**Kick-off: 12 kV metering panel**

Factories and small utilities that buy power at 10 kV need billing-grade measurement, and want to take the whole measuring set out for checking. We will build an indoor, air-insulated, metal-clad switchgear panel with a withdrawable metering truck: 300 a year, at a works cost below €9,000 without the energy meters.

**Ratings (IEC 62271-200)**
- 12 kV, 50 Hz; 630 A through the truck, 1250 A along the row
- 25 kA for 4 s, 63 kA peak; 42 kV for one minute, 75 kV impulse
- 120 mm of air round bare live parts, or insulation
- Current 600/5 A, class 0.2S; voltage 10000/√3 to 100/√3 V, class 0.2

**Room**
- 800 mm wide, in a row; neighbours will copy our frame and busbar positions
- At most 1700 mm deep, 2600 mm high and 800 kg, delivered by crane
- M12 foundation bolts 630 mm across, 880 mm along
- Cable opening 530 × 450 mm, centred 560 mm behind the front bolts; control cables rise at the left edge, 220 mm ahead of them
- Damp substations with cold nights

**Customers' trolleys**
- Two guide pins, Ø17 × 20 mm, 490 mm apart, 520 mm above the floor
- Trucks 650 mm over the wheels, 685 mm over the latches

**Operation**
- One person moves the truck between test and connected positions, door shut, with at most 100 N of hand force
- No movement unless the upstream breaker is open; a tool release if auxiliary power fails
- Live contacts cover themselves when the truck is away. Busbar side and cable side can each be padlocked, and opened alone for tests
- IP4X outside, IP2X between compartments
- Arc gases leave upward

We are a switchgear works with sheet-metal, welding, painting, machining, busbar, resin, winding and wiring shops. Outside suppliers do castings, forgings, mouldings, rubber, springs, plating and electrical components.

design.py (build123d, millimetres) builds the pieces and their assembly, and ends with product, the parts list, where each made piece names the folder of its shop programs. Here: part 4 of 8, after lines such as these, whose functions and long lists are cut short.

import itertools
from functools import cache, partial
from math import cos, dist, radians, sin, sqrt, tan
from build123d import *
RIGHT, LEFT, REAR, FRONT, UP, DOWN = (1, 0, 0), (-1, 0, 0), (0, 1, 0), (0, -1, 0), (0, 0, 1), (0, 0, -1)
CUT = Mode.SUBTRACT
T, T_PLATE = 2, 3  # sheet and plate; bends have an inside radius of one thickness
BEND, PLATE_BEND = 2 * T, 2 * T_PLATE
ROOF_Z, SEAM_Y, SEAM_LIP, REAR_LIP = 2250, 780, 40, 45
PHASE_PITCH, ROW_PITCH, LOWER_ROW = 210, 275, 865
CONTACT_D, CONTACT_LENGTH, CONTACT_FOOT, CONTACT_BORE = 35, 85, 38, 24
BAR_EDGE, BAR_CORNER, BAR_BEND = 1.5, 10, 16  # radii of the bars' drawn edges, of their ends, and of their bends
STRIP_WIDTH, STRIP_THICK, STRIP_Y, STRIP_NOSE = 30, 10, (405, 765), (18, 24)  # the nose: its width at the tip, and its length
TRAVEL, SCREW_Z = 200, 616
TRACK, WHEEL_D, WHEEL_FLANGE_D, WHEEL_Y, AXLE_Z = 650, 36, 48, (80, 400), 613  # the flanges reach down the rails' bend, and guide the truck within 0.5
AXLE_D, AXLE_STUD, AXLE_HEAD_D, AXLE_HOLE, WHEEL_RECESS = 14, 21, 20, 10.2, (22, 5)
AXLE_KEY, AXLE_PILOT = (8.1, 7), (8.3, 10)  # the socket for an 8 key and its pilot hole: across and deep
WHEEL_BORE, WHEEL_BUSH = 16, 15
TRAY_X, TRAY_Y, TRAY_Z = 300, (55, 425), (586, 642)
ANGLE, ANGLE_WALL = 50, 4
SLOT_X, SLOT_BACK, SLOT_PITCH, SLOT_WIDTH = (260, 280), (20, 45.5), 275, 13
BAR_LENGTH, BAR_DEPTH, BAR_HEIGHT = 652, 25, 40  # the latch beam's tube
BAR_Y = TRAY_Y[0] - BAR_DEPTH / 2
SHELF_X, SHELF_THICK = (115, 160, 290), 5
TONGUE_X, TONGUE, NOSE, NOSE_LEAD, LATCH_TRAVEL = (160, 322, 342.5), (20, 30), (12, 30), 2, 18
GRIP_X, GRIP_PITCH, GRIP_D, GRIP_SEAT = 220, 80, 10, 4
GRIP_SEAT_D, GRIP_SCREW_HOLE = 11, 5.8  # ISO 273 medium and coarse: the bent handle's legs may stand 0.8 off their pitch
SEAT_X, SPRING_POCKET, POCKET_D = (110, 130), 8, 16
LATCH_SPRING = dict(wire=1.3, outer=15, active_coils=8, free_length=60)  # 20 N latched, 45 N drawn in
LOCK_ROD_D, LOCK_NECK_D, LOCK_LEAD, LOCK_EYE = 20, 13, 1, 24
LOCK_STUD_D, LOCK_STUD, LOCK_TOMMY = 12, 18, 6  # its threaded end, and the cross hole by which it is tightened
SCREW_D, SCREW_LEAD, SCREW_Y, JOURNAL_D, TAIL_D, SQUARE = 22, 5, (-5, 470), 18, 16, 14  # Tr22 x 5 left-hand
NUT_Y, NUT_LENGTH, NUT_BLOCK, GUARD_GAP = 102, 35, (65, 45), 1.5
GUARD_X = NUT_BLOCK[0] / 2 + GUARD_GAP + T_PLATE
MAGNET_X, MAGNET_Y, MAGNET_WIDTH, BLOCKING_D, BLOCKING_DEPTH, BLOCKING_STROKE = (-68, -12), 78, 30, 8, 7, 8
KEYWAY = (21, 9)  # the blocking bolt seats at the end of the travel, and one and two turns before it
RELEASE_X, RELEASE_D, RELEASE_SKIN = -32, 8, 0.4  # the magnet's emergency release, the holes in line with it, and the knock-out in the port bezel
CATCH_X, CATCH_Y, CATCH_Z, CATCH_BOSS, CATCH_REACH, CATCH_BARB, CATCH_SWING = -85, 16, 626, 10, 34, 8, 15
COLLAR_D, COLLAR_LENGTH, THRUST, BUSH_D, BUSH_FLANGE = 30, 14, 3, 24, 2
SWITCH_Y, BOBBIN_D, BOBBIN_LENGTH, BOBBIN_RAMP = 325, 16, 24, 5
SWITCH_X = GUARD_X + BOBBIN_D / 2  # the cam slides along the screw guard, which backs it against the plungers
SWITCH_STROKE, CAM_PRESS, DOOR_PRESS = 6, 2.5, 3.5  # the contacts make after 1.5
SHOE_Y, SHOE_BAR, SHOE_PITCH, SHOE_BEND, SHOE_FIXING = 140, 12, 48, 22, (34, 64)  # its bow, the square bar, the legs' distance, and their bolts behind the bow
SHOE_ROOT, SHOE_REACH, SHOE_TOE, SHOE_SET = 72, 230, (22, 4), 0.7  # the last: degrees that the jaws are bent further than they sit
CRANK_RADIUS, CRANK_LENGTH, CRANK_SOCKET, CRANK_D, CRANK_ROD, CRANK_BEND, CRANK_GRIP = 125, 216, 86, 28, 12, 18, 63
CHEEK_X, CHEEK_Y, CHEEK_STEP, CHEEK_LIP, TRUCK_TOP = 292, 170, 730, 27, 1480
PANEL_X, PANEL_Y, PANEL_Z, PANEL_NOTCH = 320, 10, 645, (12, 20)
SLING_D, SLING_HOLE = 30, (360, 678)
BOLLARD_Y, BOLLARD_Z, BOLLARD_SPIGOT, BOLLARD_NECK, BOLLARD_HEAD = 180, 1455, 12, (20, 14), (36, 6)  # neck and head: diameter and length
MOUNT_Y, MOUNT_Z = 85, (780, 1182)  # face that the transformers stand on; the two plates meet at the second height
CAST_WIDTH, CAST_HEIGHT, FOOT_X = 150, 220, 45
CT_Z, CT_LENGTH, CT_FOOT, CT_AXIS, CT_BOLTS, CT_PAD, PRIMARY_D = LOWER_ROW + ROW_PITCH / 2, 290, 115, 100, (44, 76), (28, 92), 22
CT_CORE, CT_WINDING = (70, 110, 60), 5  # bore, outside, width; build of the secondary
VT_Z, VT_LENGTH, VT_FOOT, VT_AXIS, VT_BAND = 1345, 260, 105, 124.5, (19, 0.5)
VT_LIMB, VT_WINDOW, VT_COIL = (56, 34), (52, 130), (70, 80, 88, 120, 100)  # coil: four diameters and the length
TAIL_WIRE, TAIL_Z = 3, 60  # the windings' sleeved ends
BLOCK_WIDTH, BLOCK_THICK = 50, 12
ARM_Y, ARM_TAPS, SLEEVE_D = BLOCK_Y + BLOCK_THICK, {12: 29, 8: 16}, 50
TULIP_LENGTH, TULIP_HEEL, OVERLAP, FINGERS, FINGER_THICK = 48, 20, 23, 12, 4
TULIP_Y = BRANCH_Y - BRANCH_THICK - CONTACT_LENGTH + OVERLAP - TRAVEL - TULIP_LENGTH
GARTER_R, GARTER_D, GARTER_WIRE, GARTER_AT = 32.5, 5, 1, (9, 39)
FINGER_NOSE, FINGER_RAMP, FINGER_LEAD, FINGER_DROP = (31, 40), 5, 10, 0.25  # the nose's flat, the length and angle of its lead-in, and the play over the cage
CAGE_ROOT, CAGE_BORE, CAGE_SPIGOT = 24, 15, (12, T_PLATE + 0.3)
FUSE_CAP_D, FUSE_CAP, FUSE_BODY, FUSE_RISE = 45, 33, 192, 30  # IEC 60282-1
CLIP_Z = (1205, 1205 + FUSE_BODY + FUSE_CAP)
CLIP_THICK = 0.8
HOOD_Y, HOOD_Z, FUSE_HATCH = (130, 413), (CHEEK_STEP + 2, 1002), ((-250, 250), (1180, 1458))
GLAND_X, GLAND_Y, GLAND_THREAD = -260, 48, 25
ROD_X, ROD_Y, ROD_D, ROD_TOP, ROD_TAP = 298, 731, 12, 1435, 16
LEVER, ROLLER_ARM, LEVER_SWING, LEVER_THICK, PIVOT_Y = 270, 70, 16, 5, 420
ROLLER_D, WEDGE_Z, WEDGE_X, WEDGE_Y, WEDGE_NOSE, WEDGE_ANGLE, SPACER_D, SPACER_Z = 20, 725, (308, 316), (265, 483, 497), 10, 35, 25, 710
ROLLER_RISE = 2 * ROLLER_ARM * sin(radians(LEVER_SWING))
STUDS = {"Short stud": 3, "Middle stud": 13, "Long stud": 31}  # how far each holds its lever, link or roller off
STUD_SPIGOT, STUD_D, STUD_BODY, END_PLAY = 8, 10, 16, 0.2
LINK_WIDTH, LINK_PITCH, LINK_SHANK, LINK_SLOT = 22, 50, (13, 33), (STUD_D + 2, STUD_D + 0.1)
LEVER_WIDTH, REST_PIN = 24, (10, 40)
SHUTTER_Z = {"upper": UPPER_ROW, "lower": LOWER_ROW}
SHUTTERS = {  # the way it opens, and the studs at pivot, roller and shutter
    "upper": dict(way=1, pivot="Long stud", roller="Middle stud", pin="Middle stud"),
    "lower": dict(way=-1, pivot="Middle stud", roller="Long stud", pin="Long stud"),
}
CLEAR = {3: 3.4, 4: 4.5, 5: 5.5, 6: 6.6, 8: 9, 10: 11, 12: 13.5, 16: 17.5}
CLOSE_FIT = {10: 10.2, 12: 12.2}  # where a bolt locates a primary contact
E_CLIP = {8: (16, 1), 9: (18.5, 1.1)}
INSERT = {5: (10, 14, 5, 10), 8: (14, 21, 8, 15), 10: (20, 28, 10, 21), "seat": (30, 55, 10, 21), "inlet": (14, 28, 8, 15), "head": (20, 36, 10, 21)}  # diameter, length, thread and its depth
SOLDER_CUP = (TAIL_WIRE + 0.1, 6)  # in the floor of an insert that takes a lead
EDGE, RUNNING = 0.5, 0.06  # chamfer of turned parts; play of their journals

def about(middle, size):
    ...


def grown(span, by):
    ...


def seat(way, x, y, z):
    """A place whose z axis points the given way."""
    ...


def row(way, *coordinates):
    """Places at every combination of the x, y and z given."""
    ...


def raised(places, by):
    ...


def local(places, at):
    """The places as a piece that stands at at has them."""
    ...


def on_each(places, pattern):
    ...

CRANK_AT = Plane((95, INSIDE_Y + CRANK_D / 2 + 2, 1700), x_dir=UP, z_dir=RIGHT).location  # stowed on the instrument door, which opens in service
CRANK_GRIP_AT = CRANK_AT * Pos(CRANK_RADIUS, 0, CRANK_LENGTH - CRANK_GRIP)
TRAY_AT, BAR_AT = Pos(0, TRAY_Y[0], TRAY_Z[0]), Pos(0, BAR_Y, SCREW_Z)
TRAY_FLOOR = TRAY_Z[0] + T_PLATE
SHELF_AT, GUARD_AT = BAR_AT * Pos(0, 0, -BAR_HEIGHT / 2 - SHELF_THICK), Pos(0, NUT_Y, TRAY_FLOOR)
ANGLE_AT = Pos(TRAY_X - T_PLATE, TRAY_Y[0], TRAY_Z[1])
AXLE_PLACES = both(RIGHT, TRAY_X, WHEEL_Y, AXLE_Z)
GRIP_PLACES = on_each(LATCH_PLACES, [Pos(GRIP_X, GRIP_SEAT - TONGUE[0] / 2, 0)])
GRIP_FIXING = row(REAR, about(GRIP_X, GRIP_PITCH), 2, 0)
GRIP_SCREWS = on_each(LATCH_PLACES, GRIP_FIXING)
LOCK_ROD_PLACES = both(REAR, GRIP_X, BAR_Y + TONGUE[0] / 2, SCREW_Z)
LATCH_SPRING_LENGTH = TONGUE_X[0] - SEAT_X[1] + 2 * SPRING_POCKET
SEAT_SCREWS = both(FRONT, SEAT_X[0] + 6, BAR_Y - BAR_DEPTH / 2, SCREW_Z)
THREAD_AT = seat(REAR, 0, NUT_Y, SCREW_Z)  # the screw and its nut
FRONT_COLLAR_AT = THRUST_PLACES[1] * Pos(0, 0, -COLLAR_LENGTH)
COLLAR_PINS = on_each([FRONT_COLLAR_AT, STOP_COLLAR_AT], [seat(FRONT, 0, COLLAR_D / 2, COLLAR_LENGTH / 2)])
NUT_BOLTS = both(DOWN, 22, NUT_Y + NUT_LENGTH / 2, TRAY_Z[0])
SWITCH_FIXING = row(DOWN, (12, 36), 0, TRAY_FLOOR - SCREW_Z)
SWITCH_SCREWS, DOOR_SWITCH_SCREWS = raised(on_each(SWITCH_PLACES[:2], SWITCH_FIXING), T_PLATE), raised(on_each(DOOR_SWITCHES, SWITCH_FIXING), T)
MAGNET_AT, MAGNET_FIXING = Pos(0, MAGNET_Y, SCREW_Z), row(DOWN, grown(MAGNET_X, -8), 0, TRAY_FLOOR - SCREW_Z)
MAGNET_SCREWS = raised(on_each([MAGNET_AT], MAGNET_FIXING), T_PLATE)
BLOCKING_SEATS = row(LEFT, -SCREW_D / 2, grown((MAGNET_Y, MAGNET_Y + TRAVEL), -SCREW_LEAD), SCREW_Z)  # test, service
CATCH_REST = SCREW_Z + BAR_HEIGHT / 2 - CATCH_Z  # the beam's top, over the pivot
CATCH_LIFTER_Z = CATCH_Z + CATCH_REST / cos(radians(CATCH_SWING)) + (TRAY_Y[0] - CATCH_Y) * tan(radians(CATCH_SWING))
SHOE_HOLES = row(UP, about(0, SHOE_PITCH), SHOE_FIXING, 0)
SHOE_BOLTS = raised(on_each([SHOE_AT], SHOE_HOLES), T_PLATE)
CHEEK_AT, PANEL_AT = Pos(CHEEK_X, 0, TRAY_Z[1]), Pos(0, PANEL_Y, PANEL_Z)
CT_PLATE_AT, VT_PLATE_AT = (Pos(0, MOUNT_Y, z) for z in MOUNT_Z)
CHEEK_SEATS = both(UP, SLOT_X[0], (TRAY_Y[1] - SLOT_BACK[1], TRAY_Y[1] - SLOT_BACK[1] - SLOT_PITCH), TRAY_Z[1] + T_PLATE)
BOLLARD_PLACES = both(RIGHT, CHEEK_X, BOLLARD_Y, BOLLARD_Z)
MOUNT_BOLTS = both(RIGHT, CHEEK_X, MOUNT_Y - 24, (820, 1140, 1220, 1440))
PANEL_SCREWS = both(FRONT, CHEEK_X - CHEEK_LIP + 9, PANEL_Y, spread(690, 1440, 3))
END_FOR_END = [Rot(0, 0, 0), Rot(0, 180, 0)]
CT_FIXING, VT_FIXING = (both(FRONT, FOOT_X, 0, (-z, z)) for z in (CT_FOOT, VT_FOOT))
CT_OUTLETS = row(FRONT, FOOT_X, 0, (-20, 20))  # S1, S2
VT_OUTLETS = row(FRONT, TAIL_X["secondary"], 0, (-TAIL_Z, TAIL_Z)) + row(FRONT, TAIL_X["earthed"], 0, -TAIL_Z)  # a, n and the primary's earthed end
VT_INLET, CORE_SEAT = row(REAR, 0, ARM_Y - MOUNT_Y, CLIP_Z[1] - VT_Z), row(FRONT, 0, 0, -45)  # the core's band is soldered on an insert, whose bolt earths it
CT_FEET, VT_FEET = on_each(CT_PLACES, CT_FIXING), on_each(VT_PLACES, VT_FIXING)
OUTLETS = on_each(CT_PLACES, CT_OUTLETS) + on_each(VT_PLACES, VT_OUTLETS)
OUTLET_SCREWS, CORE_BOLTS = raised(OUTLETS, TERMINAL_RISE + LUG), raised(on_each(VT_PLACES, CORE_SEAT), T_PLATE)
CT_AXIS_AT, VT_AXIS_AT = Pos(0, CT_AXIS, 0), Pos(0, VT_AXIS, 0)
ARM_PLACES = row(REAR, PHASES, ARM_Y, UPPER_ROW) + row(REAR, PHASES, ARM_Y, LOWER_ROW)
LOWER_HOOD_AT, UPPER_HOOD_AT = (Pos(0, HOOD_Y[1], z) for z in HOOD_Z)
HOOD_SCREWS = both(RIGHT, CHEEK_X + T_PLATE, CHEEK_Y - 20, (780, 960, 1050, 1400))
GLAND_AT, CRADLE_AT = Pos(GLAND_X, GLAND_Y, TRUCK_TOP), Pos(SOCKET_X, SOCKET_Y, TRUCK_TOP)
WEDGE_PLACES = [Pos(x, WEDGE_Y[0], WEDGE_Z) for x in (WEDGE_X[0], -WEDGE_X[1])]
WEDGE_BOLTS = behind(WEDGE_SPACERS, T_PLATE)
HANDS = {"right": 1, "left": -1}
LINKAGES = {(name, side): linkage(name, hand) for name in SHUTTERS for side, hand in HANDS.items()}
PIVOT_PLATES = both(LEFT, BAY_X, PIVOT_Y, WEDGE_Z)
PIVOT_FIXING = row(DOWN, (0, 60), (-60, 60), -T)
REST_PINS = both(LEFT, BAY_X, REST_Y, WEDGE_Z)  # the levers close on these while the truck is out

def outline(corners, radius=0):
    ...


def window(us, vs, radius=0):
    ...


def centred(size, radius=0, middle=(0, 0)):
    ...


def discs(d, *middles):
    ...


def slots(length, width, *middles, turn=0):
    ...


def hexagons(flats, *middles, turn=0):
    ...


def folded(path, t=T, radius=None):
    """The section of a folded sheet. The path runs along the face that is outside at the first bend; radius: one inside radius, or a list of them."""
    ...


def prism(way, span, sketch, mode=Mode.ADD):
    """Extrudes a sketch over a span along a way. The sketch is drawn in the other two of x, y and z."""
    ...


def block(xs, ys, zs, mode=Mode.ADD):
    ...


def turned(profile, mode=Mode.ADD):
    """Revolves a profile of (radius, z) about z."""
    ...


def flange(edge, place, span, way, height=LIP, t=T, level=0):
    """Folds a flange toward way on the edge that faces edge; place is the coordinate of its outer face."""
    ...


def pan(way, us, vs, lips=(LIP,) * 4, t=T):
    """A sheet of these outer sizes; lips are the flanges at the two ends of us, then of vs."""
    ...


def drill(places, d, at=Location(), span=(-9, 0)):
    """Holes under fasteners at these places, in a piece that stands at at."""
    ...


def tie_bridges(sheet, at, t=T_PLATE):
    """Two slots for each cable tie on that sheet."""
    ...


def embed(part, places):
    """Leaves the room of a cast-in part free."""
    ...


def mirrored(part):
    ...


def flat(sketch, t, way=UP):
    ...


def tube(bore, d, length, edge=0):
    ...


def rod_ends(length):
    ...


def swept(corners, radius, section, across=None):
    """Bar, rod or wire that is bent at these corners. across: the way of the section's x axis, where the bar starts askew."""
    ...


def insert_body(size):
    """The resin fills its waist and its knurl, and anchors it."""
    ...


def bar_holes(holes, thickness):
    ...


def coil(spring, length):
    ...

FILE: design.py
def make_pivot_plate():
    with BuildPart() as plate:
        prism(UP, (0, LEVER_THICK), window((-16, 76), (-74, 74), 5))
        drill([LINKAGES[name, "right"]["pivot"][1] for name in SHUTTERS], STUD_SPIGOT, PIVOT_PLATES[0])
        drill(PIVOT_FIXING, 6)
        drill(REST_PINS[:1], REST_PIN[0], PIVOT_PLATES[0], (0, LEVER_THICK))
    return plate.part


def make_shutter_lever():
    thickness = about(0, LEVER_THICK)
    with BuildPart() as lever:
        prism(UP, thickness, slots(LEVER + LEVER_WIDTH, LEVER_WIDTH, (LEVER / 2, 0)))
        prism(UP, thickness, discs(STUD_D), CUT)
        prism(UP, thickness, discs(STUD_SPIGOT, (ROLLER_ARM, 0), (LEVER, 0)), CUT)
    return lever.part


def link(name, toe):
    """Its head sits on two studs of the shutter, by a hole and a slot; the lever's tip bears on its toe, so that either shutter can be opened alone for a test."""
    foot = LINKAGES[name, "right"]["link"].position
    head, studs = about(ROD_Y - foot.Y, LINK_WIDTH), about(SHUTTER_Z[name] - foot.Z, LINK_PITCH)
    (front, rear), (low, high) = LINK_SHANK, grown(studs, LINK_WIDTH / 2)
    with BuildPart() as bar:
        prism(UP, about(0, LEVER_THICK), outline([
            (-front, toe[0]), (rear, toe[0]), (rear, low - 20), (head[1], low), (head[1], high), (head[0], high), (front, low), (front, toe[1]), (-front, toe[1])], 5))
        prism(UP, about(0, LEVER_THICK), discs(STUD_D, (ROD_Y - foot.Y, studs[1])), CUT)
        prism(UP, about(0, LEVER_THICK), slots(*LINK_SLOT, (ROD_Y - foot.Y, studs[0]), turn=90), CUT)
    return bar.part


def make_upper_link():
    return link("upper", (STUD_D / 2, 40))


def make_lower_link():
    return link("lower", (-40, -STUD_D / 2))


def make_roller():
    return tube(STUD_D, ROLLER_D, LEVER_THICK, EDGE)


def stud_groove(reach):
    start = reach + LEVER_THICK + END_PLAY
    return start, start + E_CLIP[8][1] + 0.05


def stud(reach):
    """Its spigot is welded in; an E-clip keeps the lever, link or roller on the journal."""
    spigot, journal, body, (groove, past) = STUD_SPIGOT / 2 - 0.05, STUD_D / 2 - 0.05, STUD_BODY / 2, stud_groove(reach)
    with BuildPart() as pin:
        turned([*shank(2 * spigot, LEVER_THICK), (body, 0), (body, reach), (journal, reach), (journal, groove), (4, groove), (4, past), (journal, past),
                (journal, past + 2 - EDGE), (journal - EDGE, past + 2), (0, past + 2)])
    return pin.part


def make_short_stud():
    return stud(STUDS["Short stud"])


def make_middle_stud():
    return stud(STUDS["Middle stud"])


def make_long_stud():
    return stud(STUDS["Long stud"])


# ---------------------------------------------------------------- Chassis


def make_tray():
    length, axis = TRAY_Y[1] - TRAY_Y[0], SCREW_Z - TRAY_Z[0]
    with BuildPart() as tray:
        pan(UP, (-TRAY_X, TRAY_X), (0, length), (TRAY_Z[1] - TRAY_Z[0],) * 4, T_PLATE)
        block(about(CATCH_X, 20), (0, T_PLATE), (axis, CATCH_LIFTER_Z - TRAY_Z[0]))  # lifts the door catch's tail
        prism(REAR, (0, length), discs(COLLAR_D + 3, (0, axis)), CUT)
        prism(REAR, (0, T_PLATE), discs(BOBBIN_D + 2, (SWITCH_X, axis)), CUT)
        prism(REAR, (0, T_PLATE), discs(2 * RELEASE_D, (RELEASE_X, axis)), CUT)
        for hand in HANDS.values():  # keyholes for the lock rods
            prism(REAR, (0, T_PLATE), discs(LOCK_EYE, (hand * GRIP_X, axis)), CUT)
            prism(REAR, (0, T_PLATE), slots(LATCH_TRAVEL + LOCK_NECK_D + 2, LOCK_NECK_D + 1, (hand * (GRIP_X - LATCH_TRAVEL / 2), axis)), CUT)
        drill(AXLE_PLACES, AXLE_HOLE, TRAY_AT)
        drill(NUT_BOLTS, CLEAR[8], TRAY_AT)
        drill(SHOE_BOLTS, CLEAR[6], TRAY_AT)
        drill(SWITCH_SCREWS, CLEAR[4], TRAY_AT)
        drill(MAGNET_SCREWS, CLEAR[5], TRAY_AT)
        tie_bridges("Tray-1", TRAY_AT)
    return tray.part


ANGLE_Y = (5, TRAY_Y[1] - TRAY_Y[0] - 5)
SLOT_Y = [(TRAY_Y[1] - back, TRAY_Y[1] - back - SLOT_PITCH) for back in SLOT_BACK]
ANGLE_SLOTS = {  # by length
    18: local(row(UP, SLOT_X[0], SLOT_Y[0], TRAY_Z[1]) + row(UP, SLOT_X[1], SLOT_Y[1], TRAY_Z[1]), ANGLE_AT),
    16: local(row(UP, SLOT_X[0], SLOT_Y[1], TRAY_Z[1]), ANGLE_AT),
}


@cache
def make_right_tray_angle():
    """Carries the mounting slots: 520 and 560 across, 275 along."""
    with BuildPart() as angle:
        prism(REAR, ANGLE_Y, outline([(0, 0), (-ANGLE, 0), (-ANGLE, -ANGLE_WALL), (-ANGLE_WALL, -ANGLE_WALL), (-ANGLE_WALL, -ANGLE), (0, -ANGLE)]))
        for length, places in ANGLE_SLOTS.items():
            prism(DOWN, (0, ANGLE_WALL), slots(length, SLOT_WIDTH, *places, turn=90), CUT)
        drill(AXLE_PLACES, AXLE_HOLE, ANGLE_AT)
    return angle.part


def make_left_tray_angle():
    return mirrored(make_right_tray_angle())


WHEEL_WIDTH = TRACK / 2 - TRAY_X


def make_wheel():
    bore, hub, floor = WHEEL_BORE / 2, WHEEL_RECESS[0] / 2, WHEEL_WIDTH - WHEEL_RECESS[1]
    with BuildPart() as wheel:
        turned([(bore, END_PLAY), (hub, END_PLAY), (hub, 1), (WHEEL_FLANGE_D / 2 - EDGE, 1), (WHEEL_FLANGE_D / 2, 1 + EDGE), (WHEEL_FLANGE_D / 2, 4.8), (WHEEL_D / 2, 5.5),
                (WHEEL_D / 2, WHEEL_WIDTH - 1), (WHEEL_D / 2 - 1, WHEEL_WIDTH), (hub, WHEEL_WIDTH), (hub, floor), (bore, floor)])
    return wheel.part


def make_wheel_bush():
    return tube(AXLE_D, WHEEL_BORE + 0.04, WHEEL_BUSH)


AXLE_HEAD = (WHEEL_WIDTH - WHEEL_RECESS[1] + END_PLAY, WHEEL_WIDTH - 0.3)


def make_stub_axle():
    """A key in its head holds it while the lock nut is tightened."""
    journal, top = (AXLE_D - RUNNING) / 2, AXLE_HEAD[1]
    with BuildPart() as axle:
        turned([(0, -AXLE_STUD), (4, -AXLE_STUD), (5, 1 - AXLE_STUD), (5, 0), (journal, 0), (journal, AXLE_HEAD[0]), (0, AXLE_HEAD[0])])
        prism(UP, AXLE_HEAD, discs(AXLE_HEAD_D))
        prism(UP, (top - AXLE_PILOT[1], top), discs(AXLE_PILOT[0]), CUT)
        prism(UP, (top - AXLE_KEY[1], top), hexagons(AXLE_KEY[0]), CUT)
    return axle.part


GRIP_MIDDLES = [hand * (GRIP_X - LATCH_TRAVEL / 2) for hand in HANDS.values()]
GRIP_SLOT, LOCK_ROD_SLOT, KEY_HOLE = (LATCH_TRAVEL + GRIP_D, GRIP_D + END_PLAY), (LATCH_TRAVEL + LOCK_ROD_D + 1, LOCK_ROD_D + END_PLAY), 12


def make_latch_beam():
    front, rear = about(0, BAR_DEPTH)
    with BuildPart() as beam:
        prism(RIGHT, about(0, BAR_LENGTH), centred((BAR_DEPTH, BAR_HEIGHT), T + 1))
        prism(RIGHT, about(0, BAR_LENGTH), centred((BAR_DEPTH - 2 * T, BAR_HEIGHT - 2 * T), 1), CUT)
        prism(REAR, (front, rear), discs(BUSH_D), CUT)
        prism(REAR, (front, rear), discs(RELEASE_D, (RELEASE_X, 0)), CUT)
        prism(REAR, (front, 0), discs(KEY_HOLE, (SWITCH_X, 0)), CUT)
        prism(REAR, (0, rear), discs(CLEAR[6], (SWITCH_X, 0)), CUT)
        for middle in GRIP_MIDDLES:
            prism(REAR, (front, 0), slots(*GRIP_SLOT, *[(x, 0) for x in about(middle, GRIP_PITCH)]), CUT)
            prism(REAR, (0, rear), slots(*LOCK_ROD_SLOT, (middle, 0)), CUT)
        drill(GRIP_SCREWS, KEY_HOLE, BAR_AT, (0, rear))
        drill(SEAT_SCREWS, CLEAR[6], BAR_AT)
    return beam.part


def make_beam_shelf():
    """Welded under the latch beam, it stiffens this against the screw's thrust and guards the screw's square end."""
    front, rear = about(0, BAR_DEPTH)
    half = [(SHELF_X[2], rear - T), (SHELF_X[2], front), (SHELF_X[1], front), (SHELF_X[0], SCREW_Y[0] - BAR_Y)]
    return flat(outline(half + [(-x, y) for x, y in reversed(half)], 3), SHELF_THICK)


def make_latch_tongue():
    with BuildPart() as tongue:
        prism(RIGHT, TONGUE_X[:2], centred(TONGUE))
        prism(RIGHT, TONGUE_X[1:], centred(NOSE))
        chamfer(tongue.edges().group_by(Axis.X)[-1].filter_by(Axis.Z), NOSE_LEAD)
        prism(RIGHT, (TONGUE_X[0], TONGUE_X[0] + SPRING_POCKET), discs(POCKET_D), CUT)
        drill(GRIP_FIXING, GRIP_SCREW_HOLE, span=(-TONGUE[0], 0))
        drill(GRIP_FIXING, 10, span=(0, TONGUE[0]))
        drill(row(FRONT, about(GRIP_X, GRIP_PITCH), -TONGUE[0] / 2, 0), GRIP_SEAT_D, span=(-GRIP_SEAT, 0))
        drill(LOCK_ROD_PLACES, LOCK_STUD_D, BAR_AT, (-TONGUE[0], 0))
    return tongue.part


GRIP_REACH, GRIP_BEND, GRIP_TAP = GRIP_PLACES[0].position.Y - SCREW_Y[0] - GRIP_D / 2, 15, 10
GRIP_LINE = [(-GRIP_PITCH / 2, 0, 0), (-GRIP_PITCH / 2, -GRIP_REACH, 0), (GRIP_PITCH / 2, -GRIP_REACH, 0), (GRIP_PITCH / 2, 0, 0)]
GRIP_ENDS = row(REAR, about(0, GRIP_PITCH), 0, 0)


def make_latch_handle():
    with BuildPart() as handle:
        add(swept(GRIP_LINE, GRIP_BEND, discs(GRIP_D)))
        drill(GRIP_ENDS, 5, span=(-GRIP_TAP, 0))
    return handle.part


SEAT_Y = (TONGUE[0] - BAR_DEPTH) / 2 + T  # it is drawn against the beam's front wall


def make_spring_seat():
    with BuildPart() as seat_block:
        prism(RIGHT, SEAT_X, centred(TONGUE, 0, (SEAT_Y, 0)))
        prism(RIGHT, (SEAT_X[1] - SPRING_POCKET, SEAT_X[1]), discs(POCKET_D), CUT)
        drill(SEAT_SCREWS, 6, BAR_AT, (-BAR_DEPTH, 0))
    return seat_block.part


def make_latch_spring():
    return coil(LATCH_SPRING, LATCH_SPRING_LENGTH)


LOCK_WALL = TRAY_Y[0] - BAR_Y - TONGUE[0] / 2
LOCK_NECK, LOCK_RELIEF, LOCK_RELIEF_D = grown((LOCK_WALL, LOCK_WALL + T_PLATE), 0.5), (-4, 0), 9.4
LOCK_ROD_END = LOCK_WALL + TRAVEL + 24
LOCK_TOMMY_AT = seat(REAR, 0, LOCK_ROD_D / 2, LOCK_ROD_END - 10)


def make_lock_rod():
    """Its neck lies in the tray's front wall only at the test position: there alone can the tongue be drawn, and then the tray can't leave."""
    r, stud_r, end = LOCK_ROD_D / 2, LOCK_STUD_D / 2, LOCK_ROD_END
    with BuildPart() as rod:
        turned([(0, -LOCK_STUD), (stud_r - 1, -LOCK_STUD), (stud_r, 1 - LOCK_STUD), (stud_r, 0), (r, 0), (r, end - 2), (r - 2, end), (0, end)])
        for d, span in ((LOCK_NECK_D, LOCK_NECK), (LOCK_RELIEF_D, LOCK_RELIEF)):
            revolve(Plane.XZ * window((d / 2, r), span), Axis.Z, mode=CUT)
        chamfer(rod.edges().filter_by(GeomType.CIRCLE).sort_by_distance((r, 0, LOCK_NECK[1]))[0], LOCK_LEAD)
        drill([LOCK_TOMMY_AT], LOCK_TOMMY, span=(-LOCK_ROD_D, 0))
    return rod.part


FLANK, THREAD_CLEAR = 15, 0.25
SCREW_ROOT, NUT_ROOT = (SCREW_D - SCREW_LEAD) / 2 - THREAD_CLEAR, SCREW_D / 2 + THREAD_CLEAR
ROOT_WIDTH = SCREW_LEAD / 2 + END_PLAY - (SCREW_LEAD / 2 + 2 * THREAD_CLEAR) * tan(radians(FLANK))
THREAD_LENGTH, THREAD_CHAMFER, SQUARE_LENGTH = NUT_LENGTH + TRAVEL, (SCREW_D - TAIL_D + RUNNING) / 2, 17
SCREW_ENDS = tuple(y - NUT_Y for y in SCREW_Y)
SHOULDER = (TRAY_Y[0] + BUSH_FLANGE + THRUST - NUT_Y, -8)


def thread_groove(root, crest, turns, phase=0):
    """Cuts a left-hand trapezoidal groove from its root radius out through the crest, one copy a lead."""
    half = ROOT_WIDTH / 2, ROOT_WIDTH / 2 + abs(crest - root) * tan(radians(FLANK))
    with BuildPart() as groove:
        with BuildLine():
            Helix(SCREW_LEAD, SCREW_LEAD, (SCREW_ROOT + NUT_ROOT) / 2, lefthand=True)
        with BuildSketch(Plane.XZ):
            add(outline([(root, -half[0]), (crest, -half[1]), (crest, half[1]), (root, half[0])]))
        sweep(is_frenet=True)
    embed(groove.part, [Pos(0, 0, SCREW_LEAD * (k + phase)) * Rot(0, 0, 45) for k in turns])


def screw_blank():
    """Both ends of the thread are chamfered at 45 degrees to below its root, so that it runs out blunt."""
    (nose, tail), r = SCREW_ENDS, SCREW_D / 2
    journal, stem = (JOURNAL_D - RUNNING) / 2, (TAIL_D - RUNNING) / 2
    with BuildPart() as blank:
        turned([(0, nose), (journal - 1, nose), (journal, nose + 1), (journal, SHOULDER[0]), (r, SHOULDER[0]), (r, SHOULDER[1]), (stem, SHOULDER[1]), (stem, 0),
                (r, THREAD_CHAMFER), (r, THREAD_LENGTH - THREAD_CHAMFER), (stem, THREAD_LENGTH), (stem, tail - 2), (stem - 2, tail), (0, tail)])
    return blank.part


def make_lead_screw():
    """Tr22 x 5 left-hand, so that turning it clockwise racks the truck in."""
    with BuildPart() as screw:
        add(screw_blank())
        thread_groove(SCREW_ROOT, SCREW_D / 2 + 0.3, range(-1, THREAD_LENGTH // SCREW_LEAD + 1))
        with Locations(*[Rot(0, 0, 90 * k) * Pos(SQUARE / 2 + 2, 0, SCREW_ENDS[0]) for k in range(4)]):
            Box(4, JOURNAL_D, 2 * SQUARE_LENGTH, mode=CUT)
        drill(COLLAR_PINS, 5, THREAD_AT, (0, COLLAR_D))
        for place in raised(local(BLOCKING_SEATS, THREAD_AT), -BLOCKING_DEPTH):
            extrude(place * slots(*KEYWAY, (0, 0)), BLOCKING_DEPTH + 1, mode=CUT)
    return screw.part


NUT_FLOOR, NUT_TAP = SCREW_Z - TRAY_FLOOR, 17


def nut_blank():
    with BuildPart() as blank:
        prism(UP, (0, NUT_LENGTH), window(about(0, NUT_BLOCK[0]), (NUT_FLOOR - NUT_BLOCK[1], NUT_FLOOR)))
        prism(UP, (0, NUT_LENGTH), discs(SCREW_D - SCREW_LEAD), CUT)
    return blank.part


def make_lead_nut():
    with BuildPart() as nut:
        add(nut_blank())
        thread_groove(NUT_ROOT, (SCREW_D - SCREW_LEAD) / 2 - 0.3, range(-1, NUT_LENGTH // SCREW_LEAD), 0.5)
        drill(NUT_BOLTS, 8, THREAD_AT, (-T_PLATE - NUT_TAP, 0))
    return nut.part


def make_screw_guard():
    """Welded into the tray, it makes a box spine round the nut. The stop collar is pinned through its hole."""
    half, height = GUARD_X, NUT_BLOCK[1] + GUARD_GAP + T_PLATE
    with BuildPart() as guard:
        prism(REAR, (0, TRAY_Y[1] - PLATE_BEND - NUT_Y), folded([(half, 0), (half, height), (-half, height), (-half, 0)], T_PLATE))
        drill(COLLAR_PINS[1:], COLLAR_D, GUARD_AT, (-height, 2 * height))
    return guard.part


def make_screw_bush():
    with BuildPart() as bush:
        seat_r = BUSH_D / 2 + 0.02
        turned([(JOURNAL_D / 2, -BAR_DEPTH), (seat_r - EDGE, -BAR_DEPTH), (seat_r, EDGE - BAR_DEPTH), (seat_r, 0), (COLLAR_D / 2, 0), (COLLAR_D / 2, BUSH_FLANGE), (JOURNAL_D / 2, BUSH_FLANGE)])
        chamfer(bush.edges().group_by(Axis.Z)[-1], EDGE)
    return bush.part


def make_thrust_washer():
    return tube(JOURNAL_D, COLLAR_D, THRUST, EDGE)


def collar(bore):
    with BuildPart() as ring:
        add(tube(bore, COLLAR_D, COLLAR_LENGTH, EDGE))
        drill(COLLAR_PINS[:1], 5, FRONT_COLLAR_AT, (-1, COLLAR_D + 1))
    return ring.part


def make_thrust_collar():
    return collar(JOURNAL_D)


def make_stop_collar():
    return collar(TAIL_D)


SWITCH_ROD_D, SWITCH_ROD_LENGTH = 10, SWITCH_Y - BOBBIN_LENGTH / 2 - TRAY_Y[0]


def make_switch_rod():
    with BuildPart() as rod:
        prism(UP, (0, SWITCH_ROD_LENGTH), discs(SWITCH_ROD_D))
        drill(rod_ends(SWITCH_ROD_LENGTH), 6, span=(-ROD_TAP, 0))
    return rod.part


def make_switch_cam():
    """Each plunger stops on an edge of its crest, so the switches make only in the last 3 mm: less than a turn of the screw, and past the blocking bolt's seats."""
    foot, crest = SWITCH_ROD_D / 2, grown((0, BOBBIN_LENGTH), -BOBBIN_RAMP)
    with BuildPart() as cam:
        turned([(CLEAR[6] / 2, 0), (foot, 0), *[(BOBBIN_D / 2, z) for z in crest], (foot, BOBBIN_LENGTH), (CLEAR[6] / 2, BOBBIN_LENGTH)])
    return cam.part


def make_switch_case():
    with BuildPart() as case:
        prism(UP, (TRAY_FLOOR - SCREW_Z, 14), window((5, 44), (-15, 15), 2))
        prism(RIGHT, (5, 16), discs(8.1), CUT)
        prism(RIGHT, (14 - CAM_PRESS, 16 - CAM_PRESS + SWITCH_STROKE), discs(11), CUT)
        drill(SWITCH_FIXING, 4, span=(-10, 0))
    return case.part


def make_switch_plunger():
    with BuildPart() as plunger:
        prism(RIGHT, (0, 14), discs(8))
        fillet(plunger.edges().group_by(Axis.X)[0], 3.5)
        prism(RIGHT, (14, 16), discs(10.5))
    return plunger.part


ARMATURE_X = (-44, -30)


def make_blocking_magnet():
    """Without power, half a turn of its slotted release screw draws the bolt. A long screwdriver reaches that through the shut door, the beam and the tray."""
    face = MAGNET_WIDTH / 2
    with BuildPart() as case:
        prism(UP, (TRAY_FLOOR - SCREW_Z, face), window(MAGNET_X, about(0, MAGNET_WIDTH), 2))
        prism(FRONT, (face, face + 3), discs(RELEASE_D + 2, (RELEASE_X, 0)))
        prism(FRONT, (face + 1, face + 3), centred((1.2, 2 * RELEASE_D), 0, (RELEASE_X, 0)), CUT)
        prism(RIGHT, (ARMATURE_X[1], MAGNET_X[1]), discs(BLOCKING_D + 0.1), CUT)
        prism(RIGHT, (ARMATURE_X[0] - BLOCKING_STROKE, ARMATURE_X[1]), discs(12.2), CUT)
        drill(MAGNET_FIXING, 5, span=(-10, 0))
    return case.part


def make_blocking_bolt():
    """Sprung into the lead screw in both end positions; the magnet draws it only while the upstream breaker is open, the truck door shut and the lower door bolted."""
    with BuildPart() as bolt:
        prism(RIGHT, (ARMATURE_X[1], BLOCKING_DEPTH - EDGE - SCREW_D / 2), discs(BLOCKING_D))
        chamfer(bolt.edges().group_by(Axis.X)[-1], EDGE)
        prism(RIGHT, ARMATURE_X, discs(12))
    return bolt.part


def make_catch_lug():
    with BuildPart() as lug:
        with BuildSketch() as blank:
            add(window((-CATCH_BOSS, BAR_Y - BAR_DEPTH / 2 - CATCH_Y), (SHELF_AT.position.Z + SHELF_THICK - CATCH_Z, CATCH_BOSS)))
            fillet(blank.vertices().group_by(Axis.Y)[-1], 3)
            Circle(STUD_SPIGOT / 2, mode=CUT)
        extrude(amount=LEVER_THICK)
    return lug.part


def make_door_catch():
    """Drawn level. Its tail falls onto the beam as the tray leaves the test position, and the barb rises behind the door's striker."""
    boss, sole, back, nose, chin = CATCH_BOSS, CATCH_REST, CATCH_REST + 10, -CATCH_REACH - CATCH_BARB, -CATCH_BARB - 9
    heel = TRAY_Y[0] - CATCH_Y + 7
    toe, ramp = heel + 20, 14
    with BuildPart() as catch:
        prism(UP, about(0, LEVER_THICK), outline([
            (nose, chin), (-boss, chin), (boss, -boss), (boss, sole), (heel, sole), (toe, sole + ramp), (toe, back + ramp), (heel, back), (0, back), (-boss, boss),
            (-2 * boss, -CATCH_BARB), (-CATCH_REACH, -CATCH_BARB), (-CATCH_REACH, -1), (nose, -1)], 1.5))
        prism(UP, about(0, LEVER_THICK), discs(STUD_D), CUT)
    return catch.part


SHOE_KNEE = ((STRIP_WIDTH + SHOE_BAR) / 2, SHOE_ROOT + SHOE_REACH)
SHOE_LEG = [(SHOE_KNEE[0] + SHOE_TOE[1], SHOE_KNEE[1] + SHOE_TOE[0]), SHOE_KNEE, (SHOE_PITCH / 2, SHOE_ROOT), (SHOE_PITCH / 2, 0)]
SHOE_LINE = [(x, y, -SHOE_BAR / 2) for x, y in SHOE_LEG + [(-x, y) for x, y in reversed(SHOE_LEG)]]


def make_earth_shoe():
    """Two opposed jaws, 288 mm2 together, drawn as they grip the earth strip with 135 N each. A fault current runs the same way in both and on along the strip, so it draws them shut."""
    with BuildPart() as shoe:
        add(swept(SHOE_LINE, SHOE_BEND, centred((SHOE_BAR, SHOE_BAR)), UP))
        drill(SHOE_HOLES, 6, span=(-SHOE_BAR, 0))
    return shoe.part


CRANK_SEAT, CRANK_BORE = 20, CRANK_ROD + 0.1
CRANK_SQUARE, CRANK_PILOT = (SQUARE + END_PLAY, SQUARE_LENGTH + 1), (14.5, 24)  # across and deep; the pilot hole takes the broach's chips
CRANK_LINE = [(0, 0, CRANK_SOCKET - CRANK_SEAT), (0, 0, CRANK_SOCKET + 20), (CRANK_RADIUS, 0, CRANK_SOCKET + 20), (CRANK_RADIUS, 0, CRANK_LENGTH - CRANK_GRIP)]


def make_crank_socket():
    with BuildPart() as socket:
        prism(UP, (0, CRANK_SOCKET), discs(CRANK_D))
        chamfer(socket.edges().filter_by(GeomType.CIRCLE), 1)
        prism(UP, (0, CRANK_PILOT[1]), discs(CRANK_PILOT[0]), CUT)
        prism(UP, (0, CRANK_SQUARE[1]), centred((CRANK_SQUARE[0], CRANK_SQUARE[0])), CUT)
        prism(UP, (CRANK_SOCKET - CRANK_SEAT, CRANK_SOCKET), discs(CRANK_BORE), CUT)
    return socket.part


def make_crank_arm():
    with BuildPart() as arm:
        add(swept(CRANK_LINE, CRANK_BEND, discs(CRANK_ROD)))
        drill([CRANK_GRIP_AT], 8, CRANK_AT, (-ROD_TAP, 0))
    return arm.part


def make_crank_grip():
    with BuildPart() as grip:
        turned([*shank(8, 10), (7, 0), (7, 4), (8, 4), (11, CRANK_GRIP - 4), (8, CRANK_GRIP), (0, CRANK_GRIP)])
    return grip.part


def make_crank_clip():
    r = CRANK_D / 2
    with BuildPart() as clip:
        prism(UP, about(0, 14), discs(CRANK_D + 3))
        prism(UP, about(0, 14), window((-12, 12), (r, r + 2)))
        prism(UP, about(0, 14), discs(CRANK_D), CUT)
        prism(UP, about(0, 14), window((-r - 2, r + 2), (-r - 2, -4.5)), CUT)
    return clip.part


# ---------------------------------------------------------------- Truck


@cache
def make_right_cheek():
    """Its rear edge keeps 125 from the live blocks and fuses."""
    front, top, step, ear = PANEL_Y + T, TRUCK_TOP - TRAY_Z[1], CHEEK_STEP - TRAY_Z[1], BOLLARD_Y + BOLLARD_NECK[0]
    with BuildPart() as cheek:
        prism(LEFT, (0, T_PLATE), outline([(front + PLATE_BEND, PLATE_BEND), (TRAY_Y[1], PLATE_BEND), (TRAY_Y[1], step), (CHEEK_Y + 90, step), (CHEEK_Y, step + 90),
                                           (CHEEK_Y, top - 110), (ear, top - 60), (ear, top), (front + PLATE_BEND, top)]))
        flange(DOWN, 0, (TRAY_Y[0] + 5, TRAY_Y[1]), LEFT, 52, T_PLATE)
        flange(FRONT, front, (18, top), LEFT, CHEEK_LIP, T_PLATE)
        drill(row(RIGHT, CHEEK_X, *SLING_HOLE), SLING_D, CHEEK_AT)
        drill(BOLLARD_PLACES, BOLLARD_SPIGOT, CHEEK_AT)
        drill(CHEEK_SEATS, CLEAR[12], CHEEK_AT)
        drill(MOUNT_BOLTS + WEDGE_BOLTS, CLEAR[8], CHEEK_AT)
        drill(PANEL_SCREWS + HOOD_SCREWS, 6, CHEEK_AT)
    return cheek.part


def make_left_cheek():
    with BuildPart() as cheek:
        add(mirrored(make_right_cheek()))
        tie_bridges("Left cheek-1", other_hand(CHEEK_AT))
    return cheek.part


def make_lifting_bollard():
    """The truck hangs by two of these, over its centre of mass."""
    (neck, reach), (head, thick), spigot = BOLLARD_NECK, BOLLARD_HEAD, BOLLARD_SPIGOT - 0.1
    with BuildPart() as bollard:
        turned([*shank(spigot, T_PLATE), (neck / 2, 0), (neck / 2, reach), (head / 2 - 1, reach), (head / 2, reach + 1), (head / 2, reach + thick - 1), (head / 2 - 1, reach + thick), (0, reach + thick)])
    return bollard.part


def mounting_plate(at, top, lips):
    """Carries three transformers; their secondary terminals show through it, on the earthed side."""
    with BuildPart() as plate:
        pan(FRONT, about(0, 2 * (CHEEK_X - T_PLATE)), (0, top - at.position.Z), (SEAM_LIP, SEAM_LIP, *lips), T_PLATE)
        drill(OUTLETS, 30, at, (0, T_PLATE))
        drill(MOUNT_BOLTS, CLEAR[8], at)
        drill(CT_FEET + VT_FEET, CLEAR[10], at, (0, T_PLATE))
    return plate.part


def make_ct_plate():
    with BuildPart() as plate:
        add(mounting_plate(CT_PLATE_AT, MOUNT_Z[1] - 2, (25, 25)))
        tie_bridges("CT plate-1", CT_PLATE_AT)
    return plate.part

def make_vt_plate():
    with BuildPart() as plate:
        add(mounting_plate(VT_PLATE_AT, TRUCK_TOP, (25, MOUNT_Y - PANEL_Y - 9)))
        drill([GLAND_AT], GLAND_THREAD + 0.4, VT_PLATE_AT)
        drill(CORE_BOLTS, CLEAR[8], VT_PLATE_AT)
        tie_bridges("VT plate-1", VT_PLATE_AT)
    return plate.part


def make_truck_panel():
    with BuildPart() as panel:
        pan(REAR, (-PANEL_X, PANEL_X), (0, TRUCK_TOP + 3 - PANEL_Z), (18, 18, 0, 18))
        block(about(CATCH_X, PANEL_NOTCH[0]), (0, T), (0, PANEL_NOTCH[1]), CUT)
        drill(PANEL_SCREWS, CLEAR[6], PANEL_AT)
    return panel.part


def make_shutter_wedge():
    """Passes between the two rollers and spreads them."""
    ramp, nose = (y - WEDGE_Y[0] for y in WEDGE_Y[1:])
    low, high = WEDGE_NOSE / 2, WEDGE_NOSE / 2 + ROLLER_RISE
    half = [(0, high), (ramp - ROLLER_RISE / tan(radians(WEDGE_ANGLE)), high), (ramp, low), (nose - 6, low), (nose, low - 3)]
    with BuildPart() as wedge:
        prism(RIGHT, (0, WEDGE_X[1] - WEDGE_X[0]), outline(half + [(y, -z) for y, z in reversed(half)], 2))
        drill(WEDGE_BOLTS, 8, WEDGE_PLACES[0], (-30, 0))
    return wedge.part


def make_wedge_spacer():
    return tube(CLEAR[8], SPACER_D, WEDGE_X[0] - CHEEK_X, EDGE)


def casting(length, shoulder, crown):
    """The resin block of a transformer: square to its shoulder, then drawn in to its crown."""
    half = [(0, length / 2), (shoulder, length / 2), (crown, length / 2 - 30)]
    with BuildPart() as body:
        prism(RIGHT, about(0, CAST_WIDTH), outline(half + [(y, -z) for y, z in reversed(half)]))
        fillet([edge for edge in body.edges() if edge.center().Y > 1], 10)
    return body.part


def ring(bore, d, width):
    with BuildPart() as band:
        revolve(Plane.XZ * window((bore / 2, d / 2), about(0, width)), Axis.Z)
    return band.part


def make_ct_core():
    return ring(*CT_CORE)


@cache
def make_ct_secondary():
    """120 turns of 1.8 wire: 600/5 A. A gap parts the first turn from the last; the two ends are soldered into the terminals."""
    with BuildPart() as winding:
        add(ring(CT_CORE[0] - 2 * CT_WINDING, CT_CORE[1] + 2 * CT_WINDING, CT_CORE[2] + 2 * CT_WINDING))
        prism(UP, (0, CT_LENGTH / 2), slots(16, 4, (0, -(CT_CORE[0] + CT_CORE[1]) / 4), turn=90), CUT)
        prism(FRONT, (CT_CORE[0] / 2, CT_AXIS - INSERT[5][1] + SOLDER_CUP[1]), discs(TAIL_WIRE, *[(p.position.X, p.position.Z) for p in CT_OUTLETS]))
        add(make_ct_core(), mode=CUT)
    return winding.part


def make_ct_primary():
    with BuildPart() as rod:
        prism(UP, about(0, 2 * CT_PAD[1]), discs(PRIMARY_D))
    return rod.part


TERMINAL_WIDTH, TERMINAL_LEG, TERMINAL_TAP, PRIMARY_SEAT = 40, 14, 18.5, PRIMARY_D + 0.1
PAD_STOCK, FORGE_DRAFT = 2, 3


def terminal_forging():
    face, pad, leg, foot = CAST_HEIGHT + PAD_STOCK, CAST_HEIGHT - 26, CT_PAD[1] - TERMINAL_LEG, CT_AXIS - 18
    with BuildPart() as forging:
        with BuildSketch(Plane.YZ) as side:
            add(outline([(face, CT_PAD[0]), (face, CT_PAD[1]), (foot, CT_PAD[1]), (foot, leg), (pad, leg), (pad, CT_PAD[0])]))
            fillet([corner for corner in side.vertices() if corner.X < CAST_HEIGHT], 5)
        extrude(amount=TERMINAL_WIDTH / 2, both=True, taper=FORGE_DRAFT)
    return forging.part


def terminal_block():
    with BuildPart() as terminal:
        add(terminal_forging())
        split(bisect_by=Plane.XZ.offset(-CAST_HEIGHT))
    return terminal.part


def make_ct_terminal():
    with BuildPart() as terminal:
        add(terminal_block())
        prism(UP, (0, CT_PAD[1]), discs(PRIMARY_SEAT, (0, CT_AXIS)), CUT)
        drill(row(REAR, 0, CAST_HEIGHT, CT_BOLTS), 10, span=(-TERMINAL_TAP, 0))
    return terminal.part


def make_ct_body():
    with BuildPart() as body:
        add(casting(CT_LENGTH, 150, CAST_HEIGHT - 22))
        prism(REAR, (CAST_HEIGHT - 30, CAST_HEIGHT - 2), centred((64, 2 * CT_PAD[1] + 20), 12))
        for x in (-48, 48):  # creepage ribs
            prism(REAR, (CAST_HEIGHT - 30, CAST_HEIGHT - 10), slots(2 * CT_PAD[1] + 20, 10, (x, 0), turn=90))
        embed(terminal_block(), END_FOR_END)
        prism(UP, about(0, 2 * CT_PAD[1]), discs(PRIMARY_D, (0, CT_AXIS)), CUT)
        for way in (UP, DOWN):
            prism(way, (CT_PAD[1] - TERMINAL_LEG, CT_PAD[1]), discs(PRIMARY_SEAT, (0, CT_AXIS)), CUT)
        for part in (make_ct_secondary(), make_ct_core()):
            embed(part, [CT_AXIS_AT])
        embed(insert_body(10), CT_FIXING)
        embed(insert_body(5), CT_OUTLETS)
    return body.part


def core_outline(build):
    """The VT core's window, with so much wound round it."""
    return centred([size + 2 * build for size in VT_WINDOW], build + 4, (-(VT_LIMB[1] + VT_WINDOW[0]) / 2, 0))


def make_vt_core():
    """One half of a cut strip core; the wound limb lies on z."""
    with BuildPart() as core:
        prism(RIGHT, about(0, VT_LIMB[0]), core_outline(VT_LIMB[1]))
        prism(RIGHT, about(0, VT_LIMB[0]), core_outline(0), CUT)
        split(bisect_by=Plane.XY)
    return core.part


def make_core_band():
    """Drawn tight round both halves, it keeps their ground faces shut against the resin."""
    width, thickness = VT_BAND
    with BuildPart() as band:
        prism(RIGHT, about(0, width), core_outline(VT_LIMB[1] + thickness))
        prism(RIGHT, about(0, width), core_outline(VT_LIMB[1]), CUT)
    return band.part


def make_vt_former():
    return ring(VT_COIL[0] - T, VT_COIL[0], VT_COIL[4])


def winding_end(y, terminal, size):
    """Leaves the coil's end face at y, and turns into the solder cup of its terminal's insert."""
    end = (VT_AXIS_AT.inverse() * terminal * Pos(0, 0, SOLDER_CUP[1] - INSERT[size][1])).position
    return swept([(end.X, y, 0), (end.X, y, end.Z), tuple(end)], 6, discs(TAIL_WIRE))


@cache
def make_vt_secondary():
    """180 turns of 1.4 wire: 57.7 V at 0.8 T, which rises to 1.52 T at 1.9 times that in an earth fault."""
    with BuildPart() as winding:
        add(ring(*VT_COIL[:2], VT_COIL[4]))
        add([winding_end(0, outlet, 5) for outlet in VT_OUTLETS[:2]])
    return winding.part


def make_vt_barrier():
    return ring(*VT_COIL[1:3], VT_COIL[4])


@cache
def make_vt_primary():
    """18,000 turns of 0.224 wire: 5774 V, earthed at the innermost layer."""
    with BuildPart() as winding:
        add(ring(*VT_COIL[2:]))
        add([winding_end(0, VT_OUTLETS[2], 5), winding_end(VT_COIL[3] / 2 - 2, VT_INLET[0], "inlet")])
    return winding.part


def make_vt_body():
    crown, top = CAST_HEIGHT - 22, ARM_Y - MOUNT_Y
    with BuildPart() as body:
        add(casting(VT_LENGTH, 165, crown))
        for d, span in ((56, (crown - 20, crown + 16)), (40, (crown + 16, top))):
            prism(REAR, span, discs(d, (0, CLIP_Z[1] - VT_Z)))
        embed(make_vt_core(), on_each([VT_AXIS_AT], END_FOR_END))
        embed(ring(VT_COIL[0] - T, *VT_COIL[3:]), [VT_AXIS_AT])
        for part in (make_core_band(), make_vt_secondary(), make_vt_primary()):
            embed(part, [VT_AXIS_AT])
        embed(insert_body(10), VT_FIXING)
        embed(insert_body("inlet"), VT_INLET)
        embed(insert_body(8), CORE_SEAT)
        embed(insert_body(5), VT_OUTLETS)
    return body.part


BLOCK_Z = {"lower": (CT_PAD[0] - 2, ROW_PITCH / 2 + 20), "upper": (CT_PAD[0] - 2, CLIP_Z[0] - CT_Z + 20)}
BLOCK_HOLES = {CLOSE_FIT[10]: row(REAR, 0, BLOCK_THICK, CT_BOLTS), CLOSE_FIT[12]: row(REAR, 0, BLOCK_THICK, ROW_PITCH / 2)}
CLIP_FIXING = row(REAR, 0, BLOCK_THICK, CLIP_Z[0] - CT_Z)


def conducting_block(span):
    with BuildPart() as bar:
        prism(UP, span, window(about(0, BLOCK_WIDTH), (0, BLOCK_THICK), BAR_EDGE))
        prism(REAR, (0, BLOCK_THICK), window(about(0, BLOCK_WIDTH + 1), span, BAR_CORNER), Mode.INTERSECT)
        bar_holes(BLOCK_HOLES, BLOCK_THICK)
    return bar.part


def make_lower_block():
    return conducting_block(BLOCK_Z["lower"])


def make_upper_block():
    """Runs on past the arm to carry the lower fuse clip."""
    with BuildPart() as bar:
        add(conducting_block(BLOCK_Z["upper"]))
        drill(CLIP_FIXING, 8, span=(-BLOCK_THICK, 0))
    return bar.part


def make_contact_arm():
    length = TULIP_Y + TULIP_HEEL - ARM_Y
    with BuildPart() as arm:
        prism(UP, (0, length), discs(CONTACT_D))
        chamfer(arm.edges().filter_by(GeomType.CIRCLE), 1)
        prism(UP, (length, length + CAGE_SPIGOT[1]), discs(CAGE_SPIGOT[0]))
        for end, (d, depth) in zip(rod_ends(length + CAGE_SPIGOT[1]), ARM_TAPS.items()):
            drill([end], d, span=(-depth, 0))
    return arm.part


def make_arm_sleeve():
    return tube(CONTACT_D + END_PLAY, SLEEVE_D, TULIP_Y - ARM_Y - END_PLAY)


def make_tulip_cage():
    """It floats on the arm's spigot, so that the tulip swivels onto a contact that stands up to 2.5 off its axis."""
    with BuildPart() as cage:
        with BuildSketch():
            Circle(GARTER_R - 2)
            Circle(CAGE_BORE / 2, mode=CUT)
            with PolarLocations(CAGE_ROOT, FINGERS):
                Rectangle(10, FINGER_THICK + 2 * END_PLAY, align=(Align.MIN, Align.CENTER), mode=CUT)
        extrude(amount=T_PLATE)
    return cage.part


def finger_corners():
    """Radius from the tulip's axis, place along it, and rounding."""
    r, back, notch = CONTACT_D / 2, GARTER_R - 0.5, grown((TULIP_HEEL, TULIP_HEEL + T_PLATE), END_PLAY)
    relief, vee, root = r + 3.5, back - GARTER_R + GARTER_D / sqrt(2), CAGE_ROOT + FINGER_DROP
    ramp = (r + FINGER_RAMP * tan(radians(FINGER_LEAD)), FINGER_NOSE[1] + FINGER_RAMP)
    inner = [(back, 3), (back - 3, 0), (relief, 0), (r, 4), (r, 9), (relief, 13), (relief, notch[0]), (root, notch[0]), (root, notch[1]), (relief, notch[1]),
             (relief, FINGER_NOSE[0] - 4), *[(r, z) for z in FINGER_NOSE], ramp, (relief, TULIP_LENGTH), (back - 3, TULIP_LENGTH), (back, TULIP_LENGTH - 3)]
    return [(*point, 0.8) for point in inner] + [point for z in reversed(GARTER_AT) for point in ((back, z + vee, 0.8), (back - vee, z, GARTER_D / 2), (back, z - vee, 0.8))]


def make_tulip_finger():
    """One of a tulip 35, drawn as it lies on the fixed contact: heel on the arm, nose on the contact, its notch over the cage."""
    corners = finger_corners()
    with BuildPart() as finger:
        with BuildSketch(Plane.XZ) as blank:
            add(outline([corner[:2] for corner in corners]))
            for r, z, rounding in corners:
                fillet(blank.vertices().sort_by_distance((r, z))[0], rounding)
        extrude(amount=FINGER_THICK / 2, both=True)
    return finger.part


def make_garter_spring():
    """A close coil with its ends hooked together, stretched from 150 to 203: it pulls 48 N, and presses each finger with 25 N."""
    with BuildPart() as spring:
        with BuildSketch(Plane.XZ):
            with Locations((GARTER_R - 0.2, 0)):
                Circle(GARTER_D / 2)
                Circle(GARTER_D / 2 - GARTER_WIRE, mode=CUT)
        revolve(axis=Axis.Z, revolution_arc=357)
    return spring.part


def make_fuse():
    with BuildPart() as fuse:
        prism(UP, about(0, FUSE_BODY + 2 * FUSE_CAP), discs(FUSE_CAP_D))
        prism(UP, about(0, FUSE_BODY), discs(53))
    return fuse.part


def make_fuse_clip():
    """Two sprung jaws round the 45 cap of IEC 60282-1, with flared tips."""
    lean, jaw = radians(25), FUSE_CAP_D / 2 - 0.2
    apex = jaw / cos(lean)
    throat = apex - 12 * tan(lean)
    half = [(throat + 6, FUSE_RISE + 21), (throat, FUSE_RISE + 12), (apex, FUSE_RISE), (apex - (FUSE_RISE - CLIP_THICK) * tan(lean), CLIP_THICK)]
    with BuildPart() as clip:
        prism(REAR, about(0, 24), folded(half + [(-x, z) for x, z in reversed(half)], CLIP_THICK, [2, jaw, 2] * 2))
        drill([Pos(0, 0, CLIP_THICK)], CLEAR[8])
    return clip.part


def make_fuse_stop():
    end = FUSE_CAP / 2 + 0.75 + T
    with BuildPart() as stop:
        prism(RIGHT, about(0, 30), folded([(-14, 0), (end, 0), (end, FUSE_RISE + 10)]))
        drill([Pos(0, 0, T)], CLEAR[8])
    return stop.part


def hood(at, top):
    """An insulating cover, bent hot round the transformers."""
    x, front = CHEEK_X + T_PLATE, HOOD_Y[0] - HOOD_Y[1]
    with BuildPart() as cover:
        prism(UP, (0, top - at.position.Z), folded([(x, front), (x, 0), (-x, 0), (-x, front)], T_PLATE, 6))
        drill(raised(ARM_PLACES, HOOD_Y[1] - ARM_Y), 56, at)
        drill(HOOD_SCREWS, CLEAR[6], at)
    return cover.part


def make_lower_hood():
    """Its skirt screens the lower blocks from the wedges and the shutter levers."""
    return hood(LOWER_HOOD_AT, HOOD_Z[1] - 2)
